**Kick-off: self-driving towing cart for warehouse rental**

Our customer rents warehouse equipment by the month. He wants a low, self-driving cart that carries goods on its deck and tows a trolley. His units are knocked about, overloaded and moved from site to site. We plan 100 a year at a build cost below 20,000 dollars.

**Work**
- 600 kg in all, deck load and trolley together, on ramps up to 5%.
- Deck loads are 800 x 600 mm carriers up to 400 mm tall, on skids or four feet, their weight within 100 mm of the middle. Deck height 400 mm at most.
- A laden trolley takes 300 N to tow and snatches at 1,200 N. Its drawbar eye takes a 20 mm pin, is 30 mm thick and sits 150 mm above the floor. Staff couple it.
- At least 1.4 m/s without a trolley and 0.7 m/s with one.
- Six hours per charge, a third of it towing the full load.

**Site**
- Dry, indoor concrete with dips and humps of 8 mm.
- It turns on the spot in a 1.4 m aisle. Width 750 mm and height 1.4 m at most.
- It goes on a van's tail lift: 220 kg at most.
- The existing 48 V docks have two sprung contacts, plus above minus, 31 mm apart, their middle 162 mm above the floor. Each is 15 mm wide and 10 mm high and stands 40 mm out from the dock. The cart may arrive 40 mm off to the side.

**People**
- Pickers sign in by badge, read a screen, print labels and park two hand scanners, all while standing. They also lean on it: allow 300 N at 1.1 m.
- It stops for people from full speed within 2 m on the level. Stops follow IEC 60204-1.
- A dead cart can be pushed away, but can never be left free to roll.

**Upkeep**
- A worn tyre, a broken person sensor or a burnt charging contact is changed on site, with deck and controls left in place.

Processes and suppliers are open.

**Design reasoning**

**What the loads ask**

1. **Pull and stop.** Cart and load make about 800 kg. Up 5% they need 800 x 9.81 x 0.05 = 392 N, plus 300 N for the trolley and some 50 N for the cart's own rolling: 740 N. A stop at 0.8 m/s² needs 640 N.

**Turning in the aisle, gripping on a bad floor**

2. **Drive wheels in the middle, a castor near each corner.** Driven differentially, the cart spins about its centre. The farthest point is the hitch's bumper at 620 mm, so it sweeps 1,240 mm. With the driven axle at one castor line, the other end would sweep over 850 mm, or 1.7 m across.

3. **Sprung drive wheels, rigid castors.** Six rigid wheels would leave the drive wheels hanging over a dip. Each drive wheel therefore trails on a rocker, 190 mm behind its pivot, and a spring 140 mm behind the axle presses it down. The spring gives 3.9 N/mm x (160 - 75) = 332 N, which is 332 x 330/190 = 577 N at the tyre. With the drive's own weight that makes about 720 N. The payload goes to the castors, so grip stays the same empty or laden. Travel is 10 mm up and 14 mm down.

4. **Grip while braking.** The pivot is 72 mm high, so braking lifts the tyres: 1,440 - 640 x 72/190 = 1,200 N remain on the pair. The stop then needs a friction of 0.53; I assume 0.6 for polyurethane on concrete. Stronger springs would take more weight off the castors, and an empty cart towing uphill has nothing left on the front pair.

5. **Drive torque.** The climb asks 740 N x 0.1 m / 2 = 37 N m a wheel. A 750 W servo motor gives 2.4 N m x 20 x 0.9 = 43 N m through a 20:1 planetary wheel gearbox rated 130 N m; the peak is 120. At 3,000 rpm the 200 mm wheel does 1.57 m/s. The brake holds 3.2 x 20 = 64 N m. The gearbox nests in the wheel, whose middle lies only 7 mm outboard of the outer taper roller bearing. A 15 mm steel rocker plate carries it.

6. **Castors.** Bought twin-wheel castors are rated 300 kg each. Their long 40 mm trail and hard, crowned treads let the drive tyres swing them round when laden.

**A low deck that opens**

7. **Thin plate on box sections.** A plain 12 mm plate has 630 x 12³/12 = 91,000 mm⁴, less than two 50 x 30 x 2.5 runners alone, and weighs 27 kg more than 4 mm plate with its tubes. That would use up the mass allowance. The runners stand on four posts, each 80 mm inboard of a castor's swivel. A 648 x 352 mm hatch opens battery and electronics.

8. **Frame.** Laser-cut S235 plates key together on tenons and are welded. A cast or pressed frame needs tools that 100 a year won't repay. The sills are open at each wheel so that it comes off sideways; a bolted bridge closes the gap.

**Coupling by hand**

9. **A pin through two jaws.** A powered latch would add an actuator and its faults, and staff are there anyway. The jaws stand 40 mm apart for the 30 mm eye. The 20 mm pin sees 1,200 x 50/4 = 15 N m, or 19 MPa. An R-clip holds it. A sensor checks whether the pin is bare, and without that sight speed is held to 0.8 m/s. A foam bumper on a steel bow guards the coupler's legs.

**Controls that people lean on**

10. **A column at the leading end.** It leaves 853 mm of deck behind its collar, clear to 467 mm above the deck. An 80 x 50 x 4 steel spine carries it. At the notch for camera and code reader only half its depth is left; 300 N at 1.1 m gives about 70 MPa there. The head holds screen, printer, card reader and two scanner holders.

11. **Moulded head, console and holders.** With tools spread over three years I estimate 480 dollars a cart, against 1,400 sintered. The cost aim decides for moulding. Small collars, hoods and mounts stay sintered nylon.

**Covers that come off under the deck**

12. **Two skirt halves.** A one-piece skirt would need the deck lifted. The halves part at the two corners without a scanner and draw off diagonally, baring a wheel and a scanner each. Their cover screws sit in open slots and need only slackening.

**Seeing and stopping**

13. **Two laser scanners at opposite corners**, 270 degrees each, look out through the slot between skirt and deck. They, the safety edges, the stop buttons and a second output of each motor encoder feed a safety controller. The drives brake on a watched ramp, then lose torque (category 1). The tyres brake with 700 N at most. Down 5%, with the cart at the full 220 kg and some 50 N of drag from the laden castors, (700 + 50 - 402)/820 leaves about 0.42 m/s². Braking then takes 1.57²/(2 x 0.42) = 2.9 m, and I allow 0.5 m for reaction, hence a 3.5 m front field. That is for the motors' full 1.57 m/s; the controller holds the cart to 1.5, so that with the same 0.5 m it stops within 2 m on the level.

14. **Moving a dead cart.** A standby battery lifts the brakes only while a hand holds a spring-return key.

**Power and cables**

15. A 48 V, 30 Ah lithium iron phosphate pack holds 1.44 kWh. Towing takes about 330 W for a third of the time, and electronics with light running about 105 W: 215 W on average. Power cables run along the right side, signals along the left. Motor cables cross near the rocker pivots, where they move least. The deck's harness unplugs through the hatch.

**Making**

- Frame, deck and hitch plates, brackets, column shells: laser, folded where needed; painted or zinc plated.
- Runners and ribs: sawn box section. Posts, guides, pins, pivot bosses, lug bushes: turned.
- Wheel hubs: sand-cast ductile iron, turned; tread cured on.
- Skirt halves and slot cover: vacuum-formed ABS.
- Deck rims and bumper rails: bent aluminium extrusions.
- Charging block: routed phenolic laminate with copper bars.
- Mat, shims and pads: cut sheet.
- Bought: motors, gearboxes, castors, batteries, drives, computer, sensors, screen, printer, safety edges, switchgear.

**Assembly**

1. Weld the frame; ream the pivots in line; face and tap the posts; coat.
2. Fit buffers and servo drives. Build each drive on the bench, lower it in, pin it, press its spring down, then fit arch, wheel and bridge.
3. Fit castors, charging plate, scanners, electronics, battery and harnesses.
4. Fit skirt halves, slot cover, rails, safety edges and hitch.
5. Build deck and column as one unit, bolt it to the posts, plug it in, close the hatch, lay the mat.

For service, take off safety edges and rails, and for the rear half the hitch; slacken the cover screws through the open hatch and draw the half off.

**Check against the brief**

- 600 kg on the deck: to be tested. I estimate that a single foot at the hatch opening's front corner is doubtful above 2,700 N; four even feet bring 1,470 N each. A stiff carrier rocking on two brings 2,940, and its outer feet stand where the 4 mm plate overhangs the runners by 100 mm: both places have to be worked out first, and the deck stiffened where they fail.
- 5% ramp: drive torque met, 43 N m against 37. Towing up it empty, the nose begins to rise on its springs at about 720 N, and 740 are needed: missed. It needs ballast over the front castors; how much, snatch included, has to be worked out within the 20 kg left, then to be tested.
- Carriers: met, 853 mm of length, 650 mm of width and 467 mm of height. Deck height: met, 350 mm.
- Trolley eye and 1,200 N: met for fit, a 40 mm gap about 150 mm up, and for strength, 19 MPa in a C45 pin that yields above 300.
- Speed: met, 1.5 and 0.8 m/s.
- Six hours: 6.7 by the budget with a new pack; to be tested. They use 90% of it, so an aged one falls short: a larger pack or a replacement limit has to be settled.
- 8 mm floor: met for the drive wheels at a single dip or hump, 10 mm up and 14 down. With the front castors in a dip and a tyre on a hump it takes 8 + 4 = 12 up: missed, the rockers need more travel. Under full load, even centred, one castor over a dip can leave 3,200 N on another, rated 2,940: missed. It needs stronger castors, their rating worked out with the load 100 mm off the middle; then to be tested. In an 8 mm dip a tyre keeps about 625 N, and braking falls to about 0.77 m/s².
- Aisle, width, height: met, 1,240, 680 and 1,240 mm. Laden turning on the spot is to be tested.
- Mass: about 200 kg as drawn, of the 220 allowed. Ballast, stronger castors, rocker locks and any deck stiffening or larger pack have to share the 20 kg left, and the sum is to be done again with them. The front field is long enough for all of it.
- Docks: met; plus lies above minus, 31 mm apart about 162 mm up, and the bars are clear of screw heads to 49 mm each side, and 47.5 is needed. They lie 31 mm behind the front stop button's face, within the contacts' 40 mm.
- Badge, screen, labels, two holders: met, all 1.0 to 1.24 m up for people standing.
- Leaning: missed on an empty cart. The spine holds, at about 70 MPa, but the front castors carry only some 315 N, so 315 x 0.71/1.1 = 200 N lifts them and the cart rocks on its springs; pushed from the deck's side, 125 N lifts the rear pair, and sideways some 255 x 0.41/1.1 = 95 N lifts one side's. Each rocker needs a lock that grips at standstill and frees before the cart is driven or pushed; the whole weight then resists, up to some 1,960 x 0.31/1.1 = 550 N lengthways and 1,960 x 0.26/1.1 = 460 N sideways. The head's brackets are to be tested.
- Stop within 2 m: 1.5²/(2 x 0.8) = 1.41 m plus 0.5 m for reaction, 1.91 m; to be tested, as is IEC 60204-1.
- Dead cart: the key can't be left turned; pushing effort to be tested.
- Upkeep in place: met; with a skirt half off, wheel, scanner and charging plate come out under the deck.
- Cost: not costed; parts and work have to be priced against the 20,000 dollars before release. Laser-cut plate, one box section throughout the deck, moulded head parts and the hand-worked hitch serve it.

Weak spots still open: 600 kg centred 300 mm ahead of the middle puts about 3,040 N on each front castor, over its 2,940 N, until the stronger castors are in. The steel deck shades the aerials from access points overhead: reception has to be measured, and the aerials moved if it drops out.

Not accepted: the stop buttons stand 9 mm ahead of the bumper, so the scanners must keep the cart off walls. Pushed dead, it has none working: the buttons must be sunk into the rim, behind the bumper even when it is squashed, yet easy to strike, and the room for that worked out.

**Next**

The model that follows has none of this yet, and its release waits for all five:

1. Choose castors and ballast together.
2. Work out the deck under a rocking carrier, and settle the battery.
3. Give the rockers more travel and locks, add up the mass again, and lean on an empty cart.
4. Move the stop buttons back.
5. Price parts and work.

design.py (build123d, millimetres) builds the pieces and their assembly, and ends with product, the parts list, where each made piece names the folder of its shop programs. Its other words: bodies: what moves as one, the first standing still; joins: how the copies of a body hold; joints: a tree, each at 0 in the pose drawn; after: joints that move first; holds_by: the pair that keeps a setting, or hand, or load; stops: copies that meet at the end of a range; couples: gears, screws, belts and cables; rolls: how it runs on the floor; springs: their two ends; order: each copy with the way it comes from, and how far; show: about six seconds of the product at work; comes_out: pulls right out; along: threaded on before the wire is fixed; bends: pressed aside as the other moves; carries: the load of its use; yearly: how many are made in a year; spec: the ratings, loads, sizes and flows of such a product; drives: what moves each axis; tools: tool points with their payload; unit: two parts of one bought reducer or screw; harnesses: wires and cables with their ends, holds and runs, cut to length. Part 1 of 5:

FILE: design.py
"""Towing autonomous mobile cart, 600 kg. It drives toward -x, column first; its left side is -y."""
import functools
import math

from build123d import *


X, Y, Z = Vector(1, 0, 0), Vector(0, 1, 0), Vector(0, 0, 1)
CUT = Mode.SUBTRACT
SIDES = (-1, 1)  # left and right, or front and rear
CLEAR = {3: 3.4, 4: 4.5, 5: 5.5, 6: 6.6, 8: 9, 10: 11, 12: 13.5}  # ISO 273 medium
SINK = {3: 6.8, 4: 9, 5: 11.2}  # for ISO 10642 heads
WASHERS = {4: (4.3, 9, 0.8), 8: (8.4, 16, 1.6), 10: (10.5, 20, 2)}  # ISO 7089: bore, outside, thickness
SPRING_WASHER = (5.3, 11, 1.2)  # DIN 6796 for M5, pressed flat
PITCH = {3: 0.5, 4: 0.7, 5: 0.8, 6: 1, 8: 1.25, 10: 1.5, 12: 1.75}


def grid(dx, dy, x=0, y=0):
    """The corners of a rectangle about (x, y); two points if one side is 0."""
    return sorted({(x + i * dx / 2, y + j * dy / 2) for i in SIDES for j in SIDES})


def circle_of(count, d, start=0):
    return [(d / 2 * math.cos(a), d / 2 * math.sin(a)) for a in (math.radians(start + 360 * k / count) for k in range(count))]


# ---- Body
LENGTH, WIDTH, CORNER_R = 950, 650, 125
CORNER_X, CORNER_Y = LENGTH / 2 - CORNER_R, WIDTH / 2 - CORNER_R
BUMPER_Z, BUMPER_H, BUMPER_OUT = 48, 24, 15
RAIL_H, RAIL_ROOT, RAIL_T = 16, 13, 4  # a dovetail
SEAM = 0.4  # between covers
EDGE_LEAD_Y, EDGE_LEAD_HOLE, EDGE_SOCKET_X = 22, 8, LENGTH / 2 - 5  # an M5 plug passes
RAIL_SLOT_L, RAIL_HOLE = 10, 6  # take up the scatter of frame, skirt and bend
SKIRT_Z0, SKIRT_Z1, SKIRT_EDGE_R, COVER_T = 39, 218, 12, 3
SKIRT_DRAFT, WAIST_DRAFT = 1.2, 3  # degrees
SKIRT_LEAN = math.tan(math.radians(SKIRT_DRAFT))
WAIST_L, WAIST_W, WAIST_R, WAIST_CHAMFER = 766, 478, 15, 45
BAY_L, BAY_W, BAY_CHAMFER = 704, 426, 22  # the opening inside the waist
SOFFIT_INSET = 12
SCANNER_X, SCANNER_Y, SCANNER_Z = 406, 256, 183
SCANNER_W, SCANNER_BODY_H, SCANNER_HOOD_D, SCANNER_H = 62, 45, 49, 100
SCANNER_WELL_X, SCANNER_WELL_INSET = 358, 9
SKIRT_WAY, SKIRT_GAP = Vector(1, 1).normalized(), 1  # the skirt parts at the two corners without a scanner, and its rear half draws off this way
CHARGE_W, CHARGE_H, CHARGE_Z = 166, 62, 162
BAR_L, BAR_W, BAR_T, BAR_PITCH = 132, 28, 5, 31
BAR_SCREW_Y, BAR_SCREW_Z, BLOCK_SCREW_Y = 55, 20, 75

# ---- Deck
DECK_Z, MAT_T, DECK_T, MAT_INSET = 350, 3, 4, 8.5
DECK_TOP = DECK_Z - MAT_T
DECK_UNDER = DECK_TOP - DECK_T
RIM_Z0, RIM_Z1, RIM_T, RIM_R, RIM_TOP_W = 290, 349, 3, 7, 8
RIM_LIP, RIM_LEDGE, RIM_LEDGE_T, RIM_SCREW_INSET = 10, 24, 4, 17
DECK_INSET = RIM_TOP_W + 2  # room under the mat for the scatter of the bent rims
BUTTON_Y, BUTTON_Z, BUTTON_HOLE = 119, 319, 22.3  # IEC 60947-5-1 panel hole
STOP_D, STOP_RISE, STOP_TRAVEL = 38, 24, 5
RIM_WINDOW_W, RIM_WINDOW_H, RIM_WINDOW_Z, RIM_CAMERA_DEPTH = 124, 20, 308, 11
CAMERA_W, CAMERA_H, CAMERA_D, CAMERA_SCREWS = 90, 25, 25, 45
RIM_JOINT_X = 80  # behind the side sensors
EYE_D, EYE_HOLE, EYE_SCREWS = 12, 12.5, grid(54, 0)  # a distance sensor in the middle of each side
EYE_BODY_W, EYE_BODY_H, EYE_BODY_D, EYE_FLANGE_T = 34, 20, 18, 5

# ---- Column, head and console
COLUMN_FRONT, COLUMN_D, COLUMN_W, COLUMN_R, SHELL_T = -447, 63, 196, 20, 1.5
COLUMN_X = COLUMN_FRONT + COLUMN_D / 2
COLLAR_OUT, COLLAR_H = 6, 14
TAIL_Z, NECK_Z, HEAD_Z, HEAD_T = 815, 930, 1080, 3
HEAD_FRONT, HEAD_REAR, HEAD_SIDE = (985, 11, 500), (858, 32, 140), (968, 16, 260)  # each wall's knee height, lean above it, and blend radius
MOULD_DRAFT = 0.6  # degrees
LAP_T, LAP_LEAN = 1.2, 4  # the head's tail laps behind the front shell; the mould shuts along the laps' leaning edges
FASCIA_W, FASCIA_T, FASCIA_Z0 = 130, 2, 842
SLIT_W, SLIT_H, SLIT_Z = 120, 12, 1036
READER_D, READER_Z = 14, 917
HOOD_W, HOOD_Z0, HOOD_Z1, HOOD_FACE, HOOD_TILT = 102, 833, 899, 34, 30
HOOD_LAND = 1.5  # blunts the wedge's lower edge
CONSOLE_W, CONSOLE_FRONT, CONSOLE_ROOM, CONSOLE_R, CONSOLE_EDGE_R, CONSOLE_T = 290, -472, 30, 26, 6, 3
KNEE_X, SCREEN_TILT, HOUSING_L, HOUSING_D, HOUSING_R = -248, 45, 177, 31, 16
SCREEN_W, SCREEN_H, SCREEN_D, SCREEN_UP = 235, 149, 28, 84
SCREEN_CASE_W, SCREEN_CASE_H = 247, 161  # behind the bezel
VESA = 75  # VESA MIS-D 75, M4
LID_X, LID_L, LID_W, LID_R, LID_T, LID_LEDGE = -361, 204, 272, 18, 1.5, 10
CONSOLE_Z = HEAD_Z + CONSOLE_ROOM + CONSOLE_T + LID_T
CARD_X, CARD_L, CARD_W = -366, 84, 124
RESET_X, RESET_Z, RESET_HOLE = -300, 1096, 16.3
HOLDER_X, HOLDER_Z, HOLDER_GAP = -362, 1045, 20  # its seat on the head's side
HOLDER_L, HOLDER_W, HOLDER_H, HOLDER_R, HOLDER_T, HOLDER_TAPER, HOLDER_FOOT_R = 116, 76, 73, 18, 3.5, 3, 10
HOLDER_SCREWS, HOLDER_SCREW_DROP = grid(50, 0), 42  # below the mouth

# ---- Frame
BASE_Z, PLATE_T, HEAVY_T, BASE_INSET = 34, 6, 10, 5
CUT_PLAY = 0.4  # of a turned piece in a laser-cut hole
FLOOR = BASE_Z + PLATE_T
SHELF_Z, SHELF_T, SHELF_X0, SHELF_X1, SHELF_INSET = 135, 12, 246, 450, 19
SHELF_TOP, WALL_H = SHELF_Z + SHELF_T, SHELF_Z - FLOOR
SILL_Y, WEB_Y = 298, 94  # inner faces
WEB_L, WEB_PLACES = SHELF_X1 - SHELF_X0 - PLATE_T, grid(SHELF_X0 + PLATE_T + SHELF_X1, 2 * WEB_Y + PLATE_T)
TENON_W, TENON_H, TENON_Y = 30, 5, 120  # bulkheads and webs key into the base plate, and the bulkheads into the shelves
SILL_T, SILL_X0, BRIDGE_L, BRIDGE_H = 8, 108, 344, 72  # the sills part at each wheel, which comes off sideways; a bolted bridge joins them
SILL_FACE, BRIDGE_Z = SILL_Y + SILL_T, SHELF_Z - BRIDGE_H / 2
SILL_SCREWS, TOOL_WAY_D = grid(36, 44, SILL_X0 + 32), 26
BRIDGE_SCREWS = [(end * x, z) for end in SIDES for x, z in SILL_SCREWS]
WHEEL_WELL_L, WHEEL_WELL_Y, CASTOR_WELL_D = 190, 160, 200
POST_D, POST_SPIGOT, POST_SPIGOT_L, POST_THREAD_L, POST_X, POST_Y = 35, 20, 6, 22, 275, 190
POSTS = grid(2 * POST_X, 2 * POST_Y)
TAB_W, TAB_H, TAB_PLAY, SHIM_T = 30, 24, 0.2, BASE_INSET - COVER_T
RAIL_SIDE_SCREWS = [(Vector(x, side * WIDTH / 2, BUMPER_Z), Y * side) for side in SIDES for x in (130, 290)]
RAIL_END_SCREWS = [(Vector(LENGTH / 2, side * 140, BUMPER_Z), X) for side in SIDES]
RAIL_SCREWS = [(at.rotate(Axis.Z, turn), way.rotate(Axis.Z, turn)) for turn in (180, 0) for at, way in RAIL_SIDE_SCREWS + RAIL_END_SCREWS]
PILLAR_AF, PILLAR_STUD, PILLAR_THREAD_L = 13, 11, 13
COVER_PILLAR_L = SKIRT_Z1 - COVER_T - SHELF_TOP
COVER_PILLARS, COVER_SLOT_L = grid(732, 0) + grid(580, 452), 30
END_W, NOSE_T, TOW_T, END_TOP, TOW_TOP_W = 212, 6, 15, 196, 144
NOSE_GAP_W, NOSE_GAP_Z, SHELF_NOTCH_X = 134, 128, -412  # room behind the charging bars
CHARGE_BLOCK_T, CHARGE_BLOCK_LAP, BAR_R, BAR_PLAY = 12, 3, 4, 0.2
LUG_BUSH_D, LUG_BUSH_L, LUG_BUSH_FLANGE, LUG_BUSH_FLANGE_T = 12, CHARGE_BLOCK_T - BAR_T + 0.1, 16, 4  # longer than the laminate is thick, so the screw clamps metal only
CHARGE_FACE, LUG_BUSH_HOLE = -SHELF_X1 - NOSE_T - CHARGE_BLOCK_T, LUG_BUSH_D + 0.5
BAR_SCREWS, BLOCK_SCREWS = grid(2 * BAR_SCREW_Y, 2 * BAR_SCREW_Z), grid(2 * BLOCK_SCREW_Y, 0)
HITCH_Z, HITCH_W, HITCH_H, HITCH_DROP, HITCH_T, HITCH_PIN_X, HITCH_PIN_D = 150, 136, 122, 19, 12, 525, 20
HITCH_SCREWS = grid(96, 48)
JAW_W, JAW_GAP, HITCH_PIN_L = 56, 40, 85
CLIP_WIRE, CLIP_L, CLIP_HOLE, CLIP_DROP, CLIP_PULL = 4, 78, 4.5, 68, 70  # DIN 11024 R-clip under the lower jaw
HITCH_X = SHELF_X1 + TOW_T
BOW_X, BOW_Z, BOW_R, BOW_H, BOW_T = 515, 84, 45, 20, 5  # under the drawbar
HITCH_EDGE_D, HITCH_EDGE_H = 60, 30  # it trips after 8 and gives 35 more; the stop from coupling speed takes 22
BOW_LEAD_Y = BOW_R + 7.5
TROLLEY_EYE_D, TROLLEY_EYE_PITCH, TROLLEY_EYE_L = 12, 1, 32  # the usual M12 x 1 sensor barrel
TROLLEY_EYE_X, TROLLEY_EYE_Z = HITCH_X + HITCH_T - 2, HITCH_Z - JAW_GAP / 2 + 12  # it looks at the pin over the lower jaw
PANEL_X, PANEL_Y, PANEL_W, PANEL_H, PANEL_FOOT, SHEET_T = 464, -140, 120, 60, 44, 2
PANEL_SCREWS = grid(0, 104, -32)
PANEL_Z, BREAKER_Y, INLET_Y, INLET_HOLE = 31, 21, -32, 24.2
BREAKER_SCREWS, BREAKER_WINDOW, BREAKER_UP = 52, (38, 16), 13
WINDOW_R = 3.5
FUSE_X, FUSE_Y, FUSE_WINDOW, FUSE_COVER, FUSE_SCREWS = 416, 98, (44, 80, 6), (60, 124, 8), grid(0, 104)
RIVET_NUT_D, RIVET_NUT_HEAD_D, RIVET_NUT_HEAD_T, GASKET_T = 6, 9, 1, 1.5  # the cover bears on the nuts' heads and squeezes its foam by a third
CABLE_HOLE, CABLE_BUSH_FLANGE, LEAD_NOTCH = 28, 31, (402, LENGTH / 2, -12, 24)
SKIRT_WINDOWS = [(-1, 0, CHARGE_Z, CHARGE_W, CHARGE_H), (1, 0, HITCH_Z - HITCH_DROP, HITCH_W + 4, HITCH_H + 4), (1, PANEL_Y, SHELF_TOP + PANEL_Z, PANEL_W - 12, 48),
                 *[(end, end * EDGE_LEAD_Y, BUMPER_Z - 7, EDGE_LEAD_HOLE + 6, 24) for end in SIDES]]  # open below, for the edges' leads

# ---- Running gear
WHEEL_D, WHEEL_W, TRACK, TREAD_T = 200, 50, 520, 15
AXLE_Z = WHEEL_D / 2
HUB_D, HUB_RIM_T, HUB_WEB_T, HUB_PILOT = WHEEL_D - 2 * TREAD_T, 8, 12, 40
WHEEL_SCREWS, WHEEL_DOWEL, DOWEL_HOLE = circle_of(6, 62), circle_of(1, 62, 30), 6.2
MOTOR_Y, ROCKER_Y, OUTPUT_Y, ROCKER_T = 165, 210, 268, 15  # from the centre line: motor flange, rocker's inner face, output flange
ROCKER_MID = ROCKER_Y + ROCKER_T / 2
GEARBOX_D, GEARBOX_FLANGE_D, GEARBOX_FLANGE_T = 100, 140, 10
GEARBOX_SCREWS = circle_of(6, 124)
MOTOR_W, MOTOR_PILOT, MOTOR_SHAFT, MOTOR_FLANGE_T = 80, 70, 19, 8  # the usual 80 mm servo flange
MOTOR_SCREWS = circle_of(4, 90, 45)
STATOR_L, BRAKE_L, ENCODER_L = 95, 30, 25
# The frame stands on its four castors. Each drive wheel trails on a rocker, and a spring presses it down with 720 N, so the tyres carry 73% of the empty weight.
ROCKER_ARM, PIVOT_Z, ROCKER_RING_D, WHEEL_RISE, WHEEL_DROP = 190, 72, 148, 10, 14
ROCKER_RISE, ROCKER_DROP = (round(math.degrees(math.asin(travel / ROCKER_ARM)), 1) for travel in (WHEEL_RISE, WHEEL_DROP))
BEAM_Z0, BEAM_Z1 = 64, 126
SPRING_X, SPRING_Y, SPRING_D, SPRING_WIRE, SPRING_COILS, SPRING_FREE, SPRING_L = 140, TRACK / 2, 46, 4, 9, 160, 75  # 3.9 N/mm, 332 N as fitted
SPRINGS, SPRING_LEVER = grid(0, 2 * SPRING_Y, SPRING_X), 1 + SPRING_X / ROCKER_ARM
SPRING_SEAT_L, SPRING_RECESS, SPRING_PLAY = 56, 3, 1
SPRING_Z = AXLE_Z + HEAVY_T - SPRING_RECESS
GUIDE_D, GUIDE_SPIGOT, GUIDE_HOLE, GUIDE_L, GUIDE_THREAD_L = 20, 12, 28, SPRING_Z + SPRING_L - FLOOR, 28
SPRING_CAP_D, SPRING_CAP_T, SPRING_CORE_D = 50, 8, SPRING_D - 2 * SPRING_WIRE - 3
SPRING_CORE_L = round(SPRING_L - WHEEL_RISE * SPRING_LEVER) - 11
PIVOT_D, PIVOT_PLAY, BUSH_D, BUSH_L, BUSH_FLANGE_T = 20, 0.03, 23, 11.5, 1.5  # ISO 3547 bush, 20 f7 in 23 H7
BOSS_D, BOSS_L, CLEVIS_GAP, CHEEK_R = 40, 69, 73, 28
PIN_L, PIN_OUT, KEEPER_T, KEEPER_BITE = 106, 11, 4, 4
CHEEK_Y = ROCKER_MID - CLEVIS_GAP / 2 - HEAVY_T  # the inner cheek's inner face
KEEPER_SCREWS, KEEPER_SLOT = grid(28, 0, 0, -22), (-KEEPER_T - 0.4, 0.1)
CHEEK_TOP, CHEEK_SCREWS = 36, [(x, -y) for x, y in KEEPER_SCREWS]  # the keeper stands above its pin
BUFFER_D, BUFFER_H = 40, 10
BUFFERS, ROCKER_TAIL_Z = grid(0, 2 * ROCKER_MID, SPRING_X), FLOOR + BUFFER_H + round(WHEEL_DROP * SPRING_LEVER + 1)
ARCH_X, ARCH_Y, ARCH_TOP = WHEEL_D / 2 + 5, (TRACK - WHEEL_W) / 2 - 5, SKIRT_Z1 - COVER_T - 2
CASTOR_D, CASTOR_TYRE_W, CASTOR_W, CASTOR_PLATE_T = 100, 26, 74, 7
CASTOR_TRAIL, CASTOR_CROWN_R = 40, 40  # a long trail and hard, crowned treads let the tyres swing the laden castors round
CASTOR_X, CASTOR_Y = 355, 205
CASTORS, CASTOR_HOLES = grid(2 * CASTOR_X, 2 * CASTOR_Y), (80, 105)
CASTOR_SCREWS = [p for x, y in CASTORS for p in grid(*CASTOR_HOLES, x, y)]
CASTOR_PLATE_L, CASTOR_PLATE_W = 110, 135

# ---- Inside the deck and the column
TUBE_W, TUBE_H, TUBE_T, TUBE_R, RUNNER_L = 50, 30, 2.5, 4, 880
RIB_X, HATCH_RIB_X, HATCH_L, HATCH_W, HATCH_R, HATCH_PLAY = 340, 115, 648, 352, 10, 1
HATCH_PAD_L, HATCH_PAD_W = 24, 66
HATCH_PAD_X, HATCH_PAD_SCREWS = RIB_X - (TUBE_W + HATCH_PAD_L) / 2, grid(0, 50)
HATCH_SCREWS = [(end * HATCH_PAD_X, y) for end in SIDES for _, y in HATCH_PAD_SCREWS]
RUNNER_Z = DECK_UNDER - TUBE_H
POST_PAD_L, POST_PAD_W, POST_PAD_T = 70, 60, 8  # under both side walls of a runner
POST_HOLE, POST_KEY_HOLE, POST_NOTCH = 13.5, 24, 28  # posts and pads are drilled after welding, and each screw floats 1.75 besides
POST_L = RUNNER_Z - POST_PAD_T - SHELF_TOP
FRONT_RIM_SCREWS, REAR_RIM_SCREWS = ([p for x in xs for p in grid(0, WIDTH - 2 * RIM_SCREW_INSET, x)] + grid(0, 340, LENGTH / 2 - RIM_SCREW_INSET)
                                     for xs in ((20 - RIM_JOINT_X, 130, 320), (20 + RIM_JOINT_X, 320)))
RIM_SCREWS = [(-x, -y) for x, y in FRONT_RIM_SCREWS] + REAR_RIM_SCREWS
SPINE_W, SPINE_D, SPINE_T, SPINE_R, SPINE_TOP = 80, 50, 4, 6, 948
SPINE_X = COLUMN_FRONT + SHELL_T + SPINE_D / 2
FOOT_TOP, CAP_TOP = DECK_TOP + HEAVY_T, SPINE_TOP + HEAVY_T
SPINE_NOTCH_Z, SPINE_NOTCH_D = 826, 25
FOOT_SCREWS = grid(34, 108) + grid(34, 0, 0, -78)
CAP_L, CAP_W, CAP_R = 52, 172, 10
CAP_SCREWS, CAP_HOLES = grid(34, 156), [(0, 0), (0, 60)]
RISER_Y = 74  # the cables' way up the column
TAIL_PAD_Z, TAIL_PAD_T = TAIL_Z + 7, 8
LUG_L, LUG_H = 28, 24
SHELL_Z0, SHELL_SCREW_PITCH, SHELL_SCREW_ZS = DECK_Z + 1, 50, (400, 780)
SHELL_STUDS, SHELL_SCREWS = grid(116, 330, 0, 605), [p for z in SHELL_SCREW_ZS for p in grid(SHELL_SCREW_PITCH, 0, 0, z)]
TAIL_SCREWS = [(COLUMN_FRONT + COLUMN_D + 0.3, side * SHELL_SCREW_PITCH / 2, TAIL_PAD_Z) for side in SIDES]
SHELL_WINDOW_W, SHELL_WINDOW_H, SHELL_WINDOW_Z = 98, 43, 856
READER_BOSS, READER_L, CRADLE_T, CAMERA_PORT_DEPTH = 19, 22, 3, 20
YOKE_T, YOKE_X0, YOKE_X1 = 3, -441, -331  # the yoke's floor, under the printer
YOKE_ROOT, YOKE_EAR, YOKE_LIP = (-425, -345), (-435, -280), 24  # the x limits of its ears at the foot and at the top
PRINTER_X0, PRINTER_X1, PRINTER_W, PRINTER_Z, PRINTER_H = -444, -347, 136, 1001, 70
PRINTER_SCREWS = grid(0, 60, -408) + grid(0, 90, -339)
PAN_SCREWS, PAN_HATCH, PAN_HATCH_R = grid(78, 222, -384), (-445, -300, -70, 70), 10
PAN_T, PAN_W, PAN_GAP = 3, 280, CONSOLE_T + 0.5
CONSOLE_SCREWS = grid(70, LID_W - LID_LEDGE, LID_X - 5)
LID_MAGNETS, MAGNET_D, MAGNET_H = grid(68, LID_W - LID_LEDGE, LID_X - 44), 6, 3  # far from the notch, so that 15 N lifts the lid
LID_NOTCH_L, LID_NOTCH_W = 20, 24
CARD_STUDS = grid(0, CARD_W + 18)
MOUNT_W, MOUNT_SCREWS = 84, grid(0, 68, -426)
STANDOFF_D, CLINCH_D = 4.2, 5.4  # the shanks of M3 clinch standoffs and M4 clinch nuts

# ---- Electrical units
BATTERY_X, BATTERY_L, BATTERY_W, BATTERY_H = 150, 180, 280, 210
TRAY_W, TRAY_LIP, STRAP_W, BATTERY_PLAY = 340, 25, 50, 0.5
BATTERY_SCREWS, BATTERY_PAD_T, BATTERY_PAD_SQUEEZED = grid(28, 318), 6, 4
CHASSIS_X0, CHASSIS_X1, CHASSIS_W, CHASSIS_Z, CHASSIS_T = -200, 52, 376, 168, 5  # the electronics plate
CHASSIS_TOP, PLATE_PILLAR_L = CHASSIS_Z + CHASSIS_T, CHASSIS_Z - FLOOR
LOOM_ARM_X, LOOM_ARM_Y0, LOOM_ARM_Y1 = 200, 178, 214  # the plate's arms lead the looms past the battery's strap
LOOM_TIE_X = LOOM_ARM_X - 11  # a tie at each arm's tip holds the loom clear of the cut edge
CHASSIS_PILLARS = [(-182, -19), (38, 0), *grid(0, 296, -110)]
BOARD_X, BOARD_Y, BOARD_L, BOARD_W, BOARD_T, BOARD_STANDOFF = -159, 71, 78, 166, 1.6, 12
BOARD_HOLES, BOARD_HOLE_D = grid(68, 156) + grid(68, 0), 3.2
CAN = ("CAN_H", "CAN_L")
BOARD_PLUGS = {  # Micro-Fit headers: edge, place along it, and the nets of each pair of pins
    "J1": (1, 59, [("+24V", "GND"), ("+24V_AUX", "DOCK_COIL"), ("+24V_AUX", "STANDBY_CHARGE")]),
    "J2": (-1, -55, [("+24V_DRIVE", "GND"), CAN, ("+24V_DRIVE", "GND"), CAN, ("+24V_AUX", "GND"), CAN, ("+24V_AUX", "HORN")]),
    "J3": (1, 32, [("+24V_SAFE", "GND"), CAN, CAN, CAN, ("WAKE_A", "WAKE_B"), ("+24V_AUX", "GND")]),
    "J4": (-1, -20, [("+24V_HEAD", "GND"), ("+24V_HEAD", "GND"), ("WAKE_A", "WAKE_B"), ("+24V_AUX", "LAMP")])}
BOARD_Z = CHASSIS_Z + BOARD_STANDOFF
BOARD_POSTS = [(BOARD_X + x, BOARD_Y + y) for x, y in BOARD_HOLES]
HEADER_X = BOARD_L / 2 - 8.9  # the first row of pins; Molex 43045 has its pegs 4.32 in front of it
HEADER_PEGS = [p for side, y, pairs in BOARD_PLUGS.values() for p in grid(0, (3 * len(pairs) - 7.3) * (len(pairs) > 3), side * (HEADER_X + 4.32), y)]
DIN_X, DIN_Y, DIN_L, DIN_W, DIN_H = -160, -76, 96, 35, 7.5  # EN 60715 rail 35 x 7.5
DIN_SCREWS = grid(0, 70, DIN_X, DIN_Y)
BRACKET_W, BRACKET_TOP, BRACKET_SPAN, BRACKET_H = 48, 66, 120, SCANNER_Z - SHELF_TOP
BRACKET_FEET, SCANNER_SCREWS = grid(0, 100), grid(30, 30)
SERVO_Y, SERVO_Z, SERVO_SCREWS = 88, 88, grid(140, 60)
EARTH_STRAP, EARTH_STRAP_DRAG = (400, -50), 20  # its end lies on the floor
AERIAL_L, AERIAL_W, AERIAL_T, AERIAL_Z = 100, 20, 4, 252  # inside the waist's plastic sides, midway between wheel arch and rim
EAR_T, TIE_MOUNT_H, STUD_PITCH, TERMINAL_PITCH, RING_T = 3, 6, 20, 9, 1.2
CASES = {  # length, width and height of the units that two M4 screws hold by their ears
    "Computer": (80, 150, 50), "Router": (90, 80, 30), "Control converter": (74, 74, 32), "Computer converter": (74, 74, 32), "Contactor": (40, 42, 44),
    "Fuse block": (56, 140, 46), "Standby battery": (60, 72, 30), "Brake resistor": (40, 100, 18), "Inertial sensor": (40, 40, 20), "Sounder": (44, 44, 22)}
UNITS = {  # x, y, z and turn
    "Computer-1": (12, 80, CHASSIS_TOP, 0), "Router-1": (7, -60, CHASSIS_TOP, 0),
    "Control converter-1": (-402, 150, SHELF_TOP, 0), "Computer converter-1": (-402, -150, SHELF_TOP, 0), "Standby battery-1": (-380, -52, SHELF_TOP, 0),
    "Contactor-1": (-326, 40, SHELF_TOP, 0), "Contactor-2": (396, -42, SHELF_TOP, 180), "Fuse block-1": (412, 108, SHELF_TOP, 180),
    "Brake resistor-1": (-80, 80, FLOOR, 0), "Inertial sensor-1": (-90, -22, FLOOR, 0), "Sounder-1": (-90, -95, FLOOR, 0)}
UNIT_SCREWS = [(*p, z) for unit, (x, y, z, _) in UNITS.items() for p in grid(0, CASES[unit[:-2]][1] + 12, x, y)]
PLUG_SIZES = {"RJ45": (14, 13.5, 13), "USB-A": (16.5, 8.5, 12), "USB-C": (9, 3.5, 6.5), "XT90": (21.5, 10.5, 10), "SB50": (36, 16.5, 15), "Micro-Fit 2x1": (7.4, 7.4, 6), "Micro-Fit 2x2": (7.4, 7.4, 6),
              "Micro-Fit 2x4": (13.4, 7.4, 6), "JST XH 4": (12.8, 6.2, 5), "pluggable 3.81 10": (39.5, 11.5, 6),
              "pluggable 3.81 8": (31.9, 11.5, 6), "Micro-Fit 2x3": (10.4, 7.4, 6), "Micro-Fit 2x6": (19.4, 7.4, 6)}
ROUND_SOCKETS = {"M12 4": (12, 9), "M12 8": (12, 9), "M8 4": (8, 9), "M5 4": (7, 14), "SMA": (6.35, 9), "lead": (8, 9)}
PORTS = {  # each unit's sockets and terminals in its own coordinates: kind, mouth, way out, row
    "Computer": {"io": ("Micro-Fit 2x2", (-40, 55, 16), -X, Y), "lan 1": ("RJ45", (-40, -45, 16), -X, Y), "lan 2": ("RJ45", (-40, -18, 34), -X, Y),
                 "usb 1": ("USB-A", (-40, 8, 35), -X, Y), "usb 2": ("USB-A", (-40, 32, 35), -X, Y), "serial": ("Micro-Fit 2x4", (-40, 58, 35), -X, Y)},
    "Router": {"supply": ("Micro-Fit 2x1", (-45, -15, 15), -X, Y), "lan 1": ("RJ45", (-30, -40, 16), -Y, X), "lan 2": ("RJ45", (-45, 15, 16), -X, Y), "lan 3": ("RJ45", (25, -40, 16), -Y, X),
               "aerial 1": ("SMA", (0, -25, 38), Z, X), "aerial 2": ("SMA", (0, 25, 38), Z, X)},
    "Aerial": {"main": ("lead", (0, 0, AERIAL_T + 8), Z, X)},
    "Safety controller": {"main": ("pluggable 3.81 10", (40, 20, 22), X, Y), "tail": ("pluggable 3.81 10", (40, -23, 35), X, Y),
                          "front": ("pluggable 3.81 8", (-13, -45, 30), -Y, X), "rear": ("pluggable 3.81 8", (21, -45, 30), -Y, X),
                          "drives": ("pluggable 3.81 8", (-40, 24, 22), -X, Y), "deck": ("pluggable 3.81 10", (-40, -21, 32), -X, Y),
                          "speeds": ("Micro-Fit 2x6", (-22.5, 30, 54), -X, Y), "release": ("Micro-Fit 2x2", (-22.5, -5, 54), -X, Y)},
    "Servo drive": {"dc": ("XT90", (0, 40, 20), Y, X), "release": ("Micro-Fit 2x1", (-45, 40, 20), Y, X), "motor": ("ferrule", (0, -18, 34), Z, X),
                    "encoder": ("Micro-Fit 2x4", (0, 12, 34), Z, X), "control": ("Micro-Fit 2x4", (-48, -24, 34), Z, X), "chopper": ("ferrule", (48, -24, 34), Z, X)},
    "Control converter": {"in": ("lead", (41, 0, 25), X, Y), "out": ("lead", (41, -22, 12), X, Y)},
    "Computer converter": {"in": ("lead", (41, 22, 25), X, Y), "out": ("lead", (41, 0, 12), X, Y)},
    "Contactor": {"main": ("ring M5", (0, 0, 46), X, Z), "coil": ("lead", (22, 0, 12), X, Y)},
    "Fuse block": {name: ("ferrule", (28, y, 34), X, Y) for name, y in (("feed", 62), ("plus", 28), ("return", -6), ("minus", -40))},
    "Standby battery": {"main": ("Micro-Fit 2x3", (30, 0, 14), X, Y)},
    "Battery": {"power": ("SB50", (101, -95, 176), Y, Z), "bms": ("M8 4", (-96, -122, 185), -X, Y)},
    "Breaker": {"main": ("ferrule", (0, 0, -46), -Z, X)}, "Release switch": {"main": ("solder", (0, 0, -30), -Z, X)},
    "Charging socket": {"main": ("solder", (0, 3, -34), -Z, X), "pilot": ("solder", (0, -5, -34), -Z, X)},
    "Brake resistor": {"main": ("lead", (-23, 30, 10), -X, Y)}, "Inertial sensor": {"main": ("Micro-Fit 2x2", (-20, 0, 11), -X, Y)}, "Sounder": {"main": ("lead", (-24, 0, 10), -X, Y)},
    "Scanner": {"io": ("M12 8", (-39, 13, 13), -X, Y), "lan": ("M12 4", (-39, -13, 13), -X, Y)},
    "Motor housing": {"main": ("lead", (-52, 0, -35), -X, Z)}, "Trolley sensor": {"main": ("lead", (0, 0, -TROLLEY_EYE_L - 3), -Z, X)},
    "Motor encoder": {"main": ("lead", (-42, 0, -ENCODER_L / 2), -X, Z), "safe": ("lead", (-38, 15, -ENCODER_L / 2), -X, Z)},
    "Safety edge": {"main": ("M5 4", (EDGE_SOCKET_X, EDGE_LEAD_Y, BUMPER_Z), -X, Y)}, "Hitch edge": {"main": ("M5 4", (EDGE_SOCKET_X, BOW_LEAD_Y, BOW_Z), -X, Y)},
    "Stop contacts": {"main": ("ferrule", (0, 0, -44), -Z, X)}, "Power button": {"main": ("JST XH 4", (0, 0, -32), -Z, X)}, "Reset button": {"main": ("solder", (0, 0, -24), -Z, X)},
    "Depth camera": {"usb": ("USB-C", (CAMERA_W / 2, 0, -CAMERA_PORT_DEPTH), X, Y)}, "Side sensor": {"main": ("lead", (0, 0, -RIM_T - EYE_BODY_D - 4), -Z, X)},
    "Code reader": {"main": ("lead", (0, 0, -READER_L), -Z, X)}, "Card reader": {"main": ("JST XH 4", (CARD_L / 2, -45, -9), X, Y)},
    "Printer": {"supply": ("Micro-Fit 2x1", (PRINTER_X1 - PRINTER_X0, 45, 30), X, Y), "usb": ("USB-C", (PRINTER_X1 - PRINTER_X0, 20, 30), X, Y)},
    "Screen": {name: (kind, (x, -SCREEN_H / 2, -12), -Y, X) for name, kind, x in (
        ("lan", "RJ45", -82), ("supply", "Micro-Fit 2x1", -58), ("usb", "USB-A", -20), ("code", "JST XH 4", 15), ("card", "JST XH 4", 80))}}


# ---------------------------------------------------------------- Features that many pieces share
def block(x0, x1, y0, y1, z0, z1, r=0, mode=Mode.ADD):
    """A box between limits, its upright edges rounded by r."""
    with BuildSketch(Plane.XY.offset(z0)) as plan:
        with Locations(((x0 + x1) / 2, (y0 + y1) / 2)):
            RectangleRounded(abs(x1 - x0), abs(y1 - y0), r) if r else Rectangle(abs(x1 - x0), abs(y1 - y0))
    extrude(plan.sketch, amount=z1 - z0, mode=mode)


def slab(length, width, z0, z1, r=0, x=0, y=0, mode=Mode.ADD):
    block(x - length / 2, x + length / 2, y - width / 2, y + width / 2, z0, z1, r, mode)


def rods(places, way, d, length, mode=Mode.ADD):
    with Locations(*[Plane(p, z_dir=way).location for p in places]):
        Cylinder(d / 2, length, align=(Align.CENTER, Align.CENTER, Align.MIN), mode=mode)


def holes(places, way, d, depth, sink=0):
    """Holes from the places along the way; sink is the diameter of a 90 degree countersink."""
    rods(places, way, d, depth, CUT)
    if sink:
        with Locations(*[Plane(p, z_dir=way).location for p in places]):
            Cone(sink / 2, d / 2, (sink - d) / 2, align=(Align.CENTER, Align.CENTER, Align.MIN), mode=CUT)


def level(points, z):
    return [(x, y, z) for x, y in points]


def turned(profile, mode=Mode.ADD):
    """Revolves a profile of (radius, z) about z."""
    with BuildSketch(Plane.XZ) as half:
        Polygon(*profile, align=None)
    revolve(half.sketch, Axis.Z, mode=mode)


def ring(bore, outside, z0, z1, mode=Mode.ADD):
    turned([(bore / 2, z0), (outside / 2, z0), (outside / 2, z1), (bore / 2, z1)], mode)


def hexagon(across_flats, z0, z1, mode=Mode.ADD):
    with BuildSketch(Plane.XY.offset(z0)) as flats:
        RegularPolygon(across_flats / 2, 6, major_radius=False)
    extrude(flats.sketch, amount=z1 - z0, mode=mode)


def sharp_edges(part):
    faces = [(f, set(f.edges())) for f in part.faces()]
    normals = {e: [f.normal_at(e @ 0.5) for f, rim in faces if e in rim] for e in part.edges()}
    return [e for e, (one, other) in normals.items() if one.get_angle(other) > 45]


def rounded(plane, length, width, r):
    """A rounded rectangle on a plane; a slot if r is half its width."""
    with BuildSketch(plane) as shape:
        SlotOverall(length, width) if 2 * r >= width else RectangleRounded(length, width, r)
    return shape.sketch


def outline(inset, z=0):
    """The body's plan, drawn in by inset."""
    return rounded(Plane.XY.offset(z), LENGTH - 2 * inset, WIDTH - 2 * inset, CORNER_R - inset)


def waist(length, width, cut_off, r, z, grow=0):
    """A rectangle with its two scanner corners cut off."""
    a, b, c = length / 2 + grow, width / 2 + grow, cut_off + grow * (2 - math.sqrt(2))
    with BuildSketch(Plane.XY.offset(z)) as plan:
        Polygon((a, -b), (a, b - c), (a - c, b), (-a, b), (-a, c - b), (c - a, -b), align=None)
        fillet(plan.vertices(), r + grow)
    return plan.sketch


def column_plan(grow, z):
    return rounded(Plane.XY.offset(z), COLUMN_D + 2 * grow, COLUMN_W + 2 * grow, COLUMN_R + grow)


def across(x, y=0, z=0):
    """The plane across the robot at x: its own x is y, its own y is z, and it faces +x."""
    return Plane((x, y, z), Y, X)


def half_round_body(joint=0):
    """The path round the +x end of the body, from a joint in the left side."""
    with BuildLine() as path:
        FilletPolyline((joint + SEAM / 2, -WIDTH / 2), (LENGTH / 2, -WIDTH / 2), (LENGTH / 2, WIDTH / 2), (joint + SEAM / 2, WIDTH / 2), radius=CORNER_R)
    return path.wire()


PROFILE_PLANE = across(SEAM / 2, -WIDTH / 2)  # where that path starts; its own x points into the body
SCREEN_PLANE = Plane((KNEE_X, 0, CONSOLE_Z), -Y, Z.rotate(Axis.Y, -SCREEN_TILT))  # its own y runs up the screen
HEAD_CHEEK = Plane((HOLDER_X, COLUMN_W / 2 + (HOLDER_Z - HEAD_SIDE[0]) * math.tan(math.radians(HEAD_SIDE[1])), HOLDER_Z), -X, Y.rotate(Axis.X, -HEAD_SIDE[1]))
HOLDER_SEATS = [Pos(2 * HOLDER_X, 0) * Rot(0, 0, 180) * HEAD_CHEEK.location, HEAD_CHEEK.location]  # z points out of the head, y up its side
SCANNERS = [Location((end * SCANNER_X, end * SCANNER_Y, SCANNER_Z), 135 - 90 * end) for end in SIDES]  # x points out of the corner
BRACKET_SCREWS = [tuple((place * Pos(p)).position)[:2] for place in SCANNERS for p in BRACKET_FEET]
EYES = [Plane((0, side * WIDTH / 2, BUTTON_Z), X, Y * side) for side in SIDES]
FUSE_HATCH = Plane((FUSE_X, FUSE_Y, SKIRT_Z1), X, Z)
HOOD_UP = Z.rotate(Axis.Y, -HOOD_TILT)
HOOD_PLANE = Plane(Vector(COLUMN_FRONT, 0, HOOD_Z0) + HOOD_UP * HOOD_FACE / 2, Y, (-X).rotate(Axis.Y, -HOOD_TILT))


# ---------------------------------------------------------------- Covers of the body
def skirt_form(inset, below=0):
    """The skirt as a solid, drawn in by inset; it has the body's full size at the bumper's middle."""
    z0, z1 = SKIRT_Z0 - below, SKIRT_Z1 - inset
    with BuildPart() as form:
        with BuildSketch(Plane((CORNER_X, CORNER_Y, 0), X, -Y)) as section:
            Polygon((0, z1), (0, z0), *[(CORNER_R - inset - (z - BUMPER_Z) * SKIRT_LEAN, z) for z in (z0, z1)], align=None)
            fillet(section.vertices().sort_by_distance((CORNER_R, z1))[0], SKIRT_EDGE_R - inset)
        revolve(section.sketch, Axis((CORNER_X, CORNER_Y, 0), Z), 90)
        extrude(section.sketch, amount=CORNER_Y, dir=-Y)
        extrude(form.faces().sort_by(Axis.X)[0], amount=CORNER_X)
        mirror(about=Plane.XZ)
        mirror(about=Plane.YZ)
    return form.part


def scanner_well(end):
    """The opening in the skirt's shoulder round a scanner; behind the scanner it runs on into the bay."""
    reach = (SCANNER_W / 2 + 3) * math.sqrt(2)
    flank = lambda x, side: (x, SCANNER_Y + side * reach + x - SCANNER_X)
    inner = BAY_L / 2 - 2 * BAY_CHAMFER - WAIST_R
    corners = [flank(inner, 1), flank(inner, -1), flank(LENGTH / 2, -1), (LENGTH / 2, WIDTH / 2), (SCANNER_WELL_X, WIDTH / 2), flank(SCANNER_WELL_X, 1)]
    with BuildSketch(Plane.XY.offset(SKIRT_Z1)) as well:
        Polygon(*[(end * x, end * y) for x, y in corners], align=None)
        add(outline(SCANNER_WELL_INSET), mode=Mode.INTERSECT)
        fillet(well.vertices(), 4)
    return well.sketch


def on_skirt(end, point):
    return end * SKIRT_WAY.dot(Vector(point)) > 0 if abs(Vector(point).X) > CORNER_X else end * Vector(point).Y > 0


def cover_slots(end):
    """Open toward the bay, so that a half slides out from under the slackened screws."""
    with BuildSketch(Plane.XY.offset(SKIRT_Z1)) as slots:
        with Locations(*[Vector(p) - SKIRT_WAY * end * COVER_SLOT_L / 2 for p in COVER_PILLARS if on_skirt(end, p)]):
            SlotCenterToCenter(COVER_SLOT_L, CLEAR[6], rotation=45)
    return slots.sketch


def skirt_seams(end):
    """Where a half ends: a point over the centre of each corner's radius, and the way out from there."""
    return [(Vector(side * CORNER_X, -side * CORNER_Y) + SKIRT_WAY * end * SKIRT_GAP / 2, SKIRT_WAY.cross(Z) * side) for side in SIDES]


def skirt_half(end):
    """The front with the left side (-1), or the rear with the right side (1). Either comes off under the deck, and bares a wheel and a scanner."""
    (a, out_a), (b, out_b) = skirt_seams(end)
    with BuildPart() as skirt:
        add(skirt_form(0))
        add(skirt_form(COVER_T), mode=CUT)
        extrude(waist(BAY_L, BAY_W, BAY_CHAMFER, WAIST_R, SKIRT_Z1), amount=-COVER_T, mode=CUT)
        with BuildSketch():
            Polygon(a + out_a * WIDTH, a, b, b + out_b * WIDTH, SKIRT_WAY * end * LENGTH, align=None)
        extrude(amount=SKIRT_Z1 + 1, dir=Z, mode=Mode.INTERSECT)
        extrude(scanner_well(end), amount=-SKIRT_EDGE_R, mode=CUT)
        extrude(cover_slots(end), amount=-COVER_T, mode=CUT)
        for _, y, z, w, h in (window for window in SKIRT_WINDOWS if window[0] == end):
            extrude(rounded(across(end * LENGTH / 2, y, z), w, h, WINDOW_R), amount=10, both=True, mode=CUT)
        for at, way in (screw for screw in RAIL_SCREWS if on_skirt(end, screw[0])):
            holes([at + way], -way, CLEAR[8], 2 * COVER_T)
    return skirt.part


def make_skirt():
    return skirt_half(-1)


def make_rear_skirt():
    with BuildPart() as skirt:
        add(skirt_half(1))
        extrude(rounded(FUSE_HATCH, *FUSE_WINDOW), amount=-COVER_T, mode=CUT)  # over the fuses
        holes([FUSE_HATCH.from_local_coords(p) for p in FUSE_SCREWS], -Z, RIVET_NUT_D, COVER_T)
    return skirt.part


def make_fuse_cover():
    """On the skirt's rear shoulder"""
    with BuildPart() as cover:
        extrude(rounded(Plane.XY, *FUSE_COVER), amount=SHEET_T)
        holes(FUSE_SCREWS, Z, CLEAR[4], SHEET_T)
    return cover.part


def make_fuse_gasket():
    with BuildPart() as gasket:
        extrude(rounded(Plane.XY, *FUSE_COVER), amount=GASKET_T)
        extrude(rounded(Plane.XY, *FUSE_WINDOW), amount=GASKET_T, mode=CUT)
        holes(FUSE_SCREWS, Z, RIVET_NUT_HEAD_D + 1, GASKET_T)
    return gasket.part


def slot_cover_form(inset):
    """The waist as a solid that widens upward, drawn in by inset."""
    with BuildPart() as form:
        extrude(waist(WAIST_L, WAIST_W, WAIST_CHAMFER, WAIST_R, RIM_Z0 + inset, -inset), amount=SKIRT_Z1 - RIM_Z0)
        draft(form.faces().filter_by(Plane.XY, reverse=True), Plane.XY.offset(SKIRT_Z1), -WAIST_DRAFT)
        fillet(form.edges().group_by(Axis.Z)[0], 8 - inset)
    return form.part


def make_slot_cover():
    with BuildPart() as cover:
        add(slot_cover_form(0))
        extrude(outline(SOFFIT_INSET, RIM_Z0), amount=COVER_T)  # closes the deck from below
        add(slot_cover_form(COVER_T), mode=CUT)
        extrude(waist(BAY_L, BAY_W, BAY_CHAMFER, WAIST_R, SKIRT_Z1), amount=COVER_T, mode=CUT)
        holes(level(COVER_PILLARS, SKIRT_Z1), Z, CLEAR[6], COVER_T)
    return cover.part


def rail_section():
    """The bumper's rail: x points into the body, and the back leans with the skirt."""
    return [(-RAIL_T, RAIL_H / 2), (-RAIL_T, -RAIL_H / 2), (-RAIL_ROOT / 2 * SKIRT_LEAN, -RAIL_ROOT / 2), (RAIL_ROOT / 2 * SKIRT_LEAN, RAIL_ROOT / 2)]


def rail_slot(at, way):
    return rounded(Plane(at + way * RAIL_T, X, way), RAIL_SLOT_L, RAIL_HOLE, RAIL_HOLE / 2)


def make_bumper_rail():
    with BuildPart() as rail:
        with BuildSketch(PROFILE_PLANE):
            with Locations((0, BUMPER_Z)):
                Polygon(*rail_section(), align=None)
        sweep(path=half_round_body())
        for at, way in RAIL_SIDE_SCREWS:
            extrude(rail_slot(at, way), amount=-RAIL_T - 1, mode=CUT)
        for at, way in RAIL_END_SCREWS:
            holes([at + way * RAIL_T], -way, RAIL_HOLE, RAIL_T + 1)
        holes([(LENGTH / 2 + RAIL_T, EDGE_LEAD_Y, BUMPER_Z)], -X, EDGE_LEAD_HOLE, RAIL_T + 1)
    return rail.part


def make_safety_edge():
    half = BUMPER_H / 2
    with BuildPart() as edge:
        with BuildSketch(PROFILE_PLANE) as section:
            with Locations((0, BUMPER_Z)):
                Polygon((-BUMPER_OUT, half), (-BUMPER_OUT, -half), (-half * SKIRT_LEAN, -half), (half * SKIRT_LEAN, half), align=None)
            fillet(section.vertices().group_by(Axis.X)[0], 10)
            with Locations((0, BUMPER_Z)):
                Polygon(*rail_section(), align=None, mode=CUT)
                Rectangle(2 * RAIL_T + 7, 10, mode=CUT)  # over the screw heads
        sweep(path=half_round_body())
        sockets("Safety edge")
    return edge.part


# ---------------------------------------------------------------- Deck
def rim_section():
    """The rim's extrusion: x points into the body, y is the height."""
    with BuildSketch() as section:
        Polygon((0, RIM_Z0), (RIM_LIP, RIM_Z0), (RIM_LIP, RIM_Z0 + RIM_T), (RIM_T, RIM_Z0 + RIM_T), (RIM_T, DECK_UNDER - RIM_LEDGE_T), (RIM_LEDGE, DECK_UNDER - RIM_LEDGE_T),
                (RIM_LEDGE, DECK_UNDER), (RIM_TOP_W, DECK_UNDER), (RIM_TOP_W, RIM_Z1), (0, RIM_Z1), align=None)
        fillet(section.vertices().group_by(Axis.X)[1], RIM_R - RIM_T)
        fillet(section.vertices().group_by(Axis.X)[0], RIM_R)
    return section.sketch


def deck_rim(joint, screw_places):
    with BuildPart() as rim:
        with BuildSketch(PROFILE_PLANE.offset(joint)):
            add(rim_section())
        sweep(path=half_round_body(joint))
        holes(level(screw_places, DECK_UNDER), -Z, CLEAR[4], RIM_LEDGE_T)
        holes([(LENGTH / 2, BUTTON_Y, BUTTON_Z)], -X, BUTTON_HOLE, RIM_T)
    return rim.part


def make_rear_rim():
    return deck_rim(RIM_JOINT_X, REAR_RIM_SCREWS)


def make_front_rim():
    with BuildPart() as rim:
        add(deck_rim(-RIM_JOINT_X, FRONT_RIM_SCREWS))
        for eye in EYES:
            holes([eye.origin], -eye.z_dir, EYE_HOLE, RIM_T)
            holes([eye.from_local_coords(p) for p in EYE_SCREWS], -eye.z_dir, CLEAR[4], RIM_T)
        holes([(LENGTH / 2, -BUTTON_Y, BUTTON_Z)], -X, BUTTON_HOLE, RIM_T)
        extrude(rounded(across(LENGTH / 2, 0, RIM_WINDOW_Z), RIM_WINDOW_W, RIM_WINDOW_H, RIM_WINDOW_H / 2), amount=-RIM_T, mode=CUT)
    return rim.part


def make_mat():
    with BuildPart() as mat:
        extrude(outline(MAT_INSET), amount=MAT_T)
        block(-LENGTH, COLUMN_FRONT + COLUMN_D, -COLUMN_W / 2, COLUMN_W / 2, 0, MAT_T, COLUMN_R, CUT)  # open, so that it lifts off the hatch
    return mat.part

def make_mat_strip():
    """Fills the mat's notch in front of the column."""
    with BuildPart() as strip:
        block(MAT_INSET - LENGTH / 2, COLUMN_FRONT + COLLAR_OUT, (SEAM - COLUMN_W) / 2, (COLUMN_W - SEAM) / 2, 0, MAT_T)
        slab(COLUMN_D, COLUMN_W, 0, MAT_T, COLUMN_R, COLUMN_X, mode=CUT)
    return strip.part


# ---------------------------------------------------------------- Covers of the column
def make_collar():
    with BuildPart() as collar:
        extrude(column_plan(COLLAR_OUT, 0), amount=COLLAR_H)
        fillet(collar.edges().group_by(Axis.Z)[-1], COLLAR_OUT - 1.5)
        extrude(rounded(Plane.XY, COLUMN_D + 0.2, COLUMN_W + 1, COLUMN_R), amount=COLLAR_H, mode=CUT)
        split(bisect_by=Plane.YZ.offset(SEAM / 2))
    return collar.part


def column_shell(end, top):
    """The front (-1) or rear (1) half of the column's skin, about the column's middle."""
    with BuildPart() as shell:
        extrude(column_plan(0, SHELL_Z0), amount=top - SHELL_Z0 - SEAM)
        extrude(column_plan(-SHELL_T, SHELL_Z0), amount=top - SHELL_Z0, mode=CUT)
        split(bisect_by=Plane((end * SEAM / 2, 0, 0), z_dir=X * end))
    return shell.part


def make_front_shell():
    with BuildPart() as shell:
        add(column_shell(-1, NECK_Z))
        extrude(rounded(across(-COLUMN_D / 2, 0, SHELL_WINDOW_Z), SHELL_WINDOW_W, SHELL_WINDOW_H, 2), amount=SHELL_T, mode=CUT)
        holes([(-COLUMN_D / 2, 0, READER_Z)], X, READER_BOSS + 1, SHELL_T)
        holes([(-COLUMN_D / 2, y, z) for y, z in SHELL_STUDS], X, 4, SHELL_T)
    return shell.part


def make_rear_shell():
    with BuildPart() as shell:
        add(column_shell(1, TAIL_Z))
        holes([(COLUMN_D / 2, y, z) for y, z in SHELL_SCREWS], -X, CLEAR[4], SHELL_T)
    return shell.part


def flare(plane, half, walls, inset):
    """The head seen from the side or the front: two walls that leave the column at a knee and lean out."""
    z0, z1 = TAIL_Z - 20, HEAD_Z + 20
    flanks = [[(side * (half - (knee - z0) * math.tan(math.radians(MOULD_DRAFT))), z0), (side * half, knee), (side * (half + (z1 - knee) * math.tan(math.radians(lean))), z1)]
              for side, (knee, lean, _) in zip(SIDES, walls)]
    with BuildSketch(plane) as view:
        Polygon(*flanks[1], *reversed(flanks[0]), align=None)
        for flank, (_, _, blend) in zip(flanks, walls):
            fillet(view.vertices().sort_by_distance(flank[1])[0], blend)
        if inset:
            offset(amount=-inset, kind=Kind.INTERSECTION)
    return view.sketch


def head_side_view(inset):
    return flare(Plane.XZ.shift_origin((COLUMN_X, 0, 0)), COLUMN_D / 2, (HEAD_FRONT, HEAD_REAR), inset)


@functools.cache
def head_form(inset):
    """The flared head as a solid, drawn in by inset."""
    with BuildPart() as form:
        extrude(head_side_view(inset), amount=CONSOLE_W, both=True)
        extrude(flare(across(COLUMN_X), COLUMN_W / 2, (HEAD_SIDE, HEAD_SIDE), inset), amount=CONSOLE_W, both=True, mode=Mode.INTERSECT)
        fillet([e for e in sharp_edges(form.part) if e.bounding_box().size.Z > 0.01], COLUMN_R - inset)
        block(-LENGTH, 0, -WIDTH, WIDTH, TAIL_Z, HEAD_Z, mode=Mode.INTERSECT)
    return form.part


def head_throat():
    """What is cut from the head where the column's front shell rises to the neck."""
    with BuildPart() as throat:
        extrude(rounded(Plane((COLUMN_X + SEAM / 2 - 25, 0, NECK_Z)), 50, CONSOLE_W, 1), amount=TAIL_Z - NECK_Z - 1, taper=-MOULD_DRAFT)
        add(head_form(HEAD_T - LAP_T).split(Plane((COLUMN_X, 0, TAIL_Z), z_dir=X.rotate(Axis.Y, -LAP_LEAN)), Keep.TOP), mode=CUT)
    return throat.part


def paper_slit():
    return rounded(across(CONSOLE_FRONT, 0, SLIT_Z), SLIT_W + 2, SLIT_H + 2, 4)


def make_head():
    with BuildPart() as head:
        add(head_form(0))
        add(head_form(HEAD_T), mode=CUT)
        add(head_throat(), mode=CUT)
        extrude(paper_slit(), amount=25, mode=CUT)
        with Locations(*HOLDER_SEATS), Locations(*HOLDER_SCREWS):
            Cylinder(CLEAR[4] / 2, 3 * HEAD_T, mode=CUT)
        holes(TAIL_SCREWS, -X, CLEAR[4], HEAD_T + 1)
    return head.part


def make_fascia():
    with BuildPart() as fascia:
        extrude(head_side_view(-FASCIA_T), amount=FASCIA_W / 2, both=True)
        extrude(head_side_view(0), amount=FASCIA_W, both=True, mode=CUT)
        block(CONSOLE_FRONT, COLUMN_X, -FASCIA_W, FASCIA_W, NECK_Z, HEAD_Z - SEAM, mode=Mode.INTERSECT)
        extrude(paper_slit(), amount=25, mode=CUT)
    return fascia.part
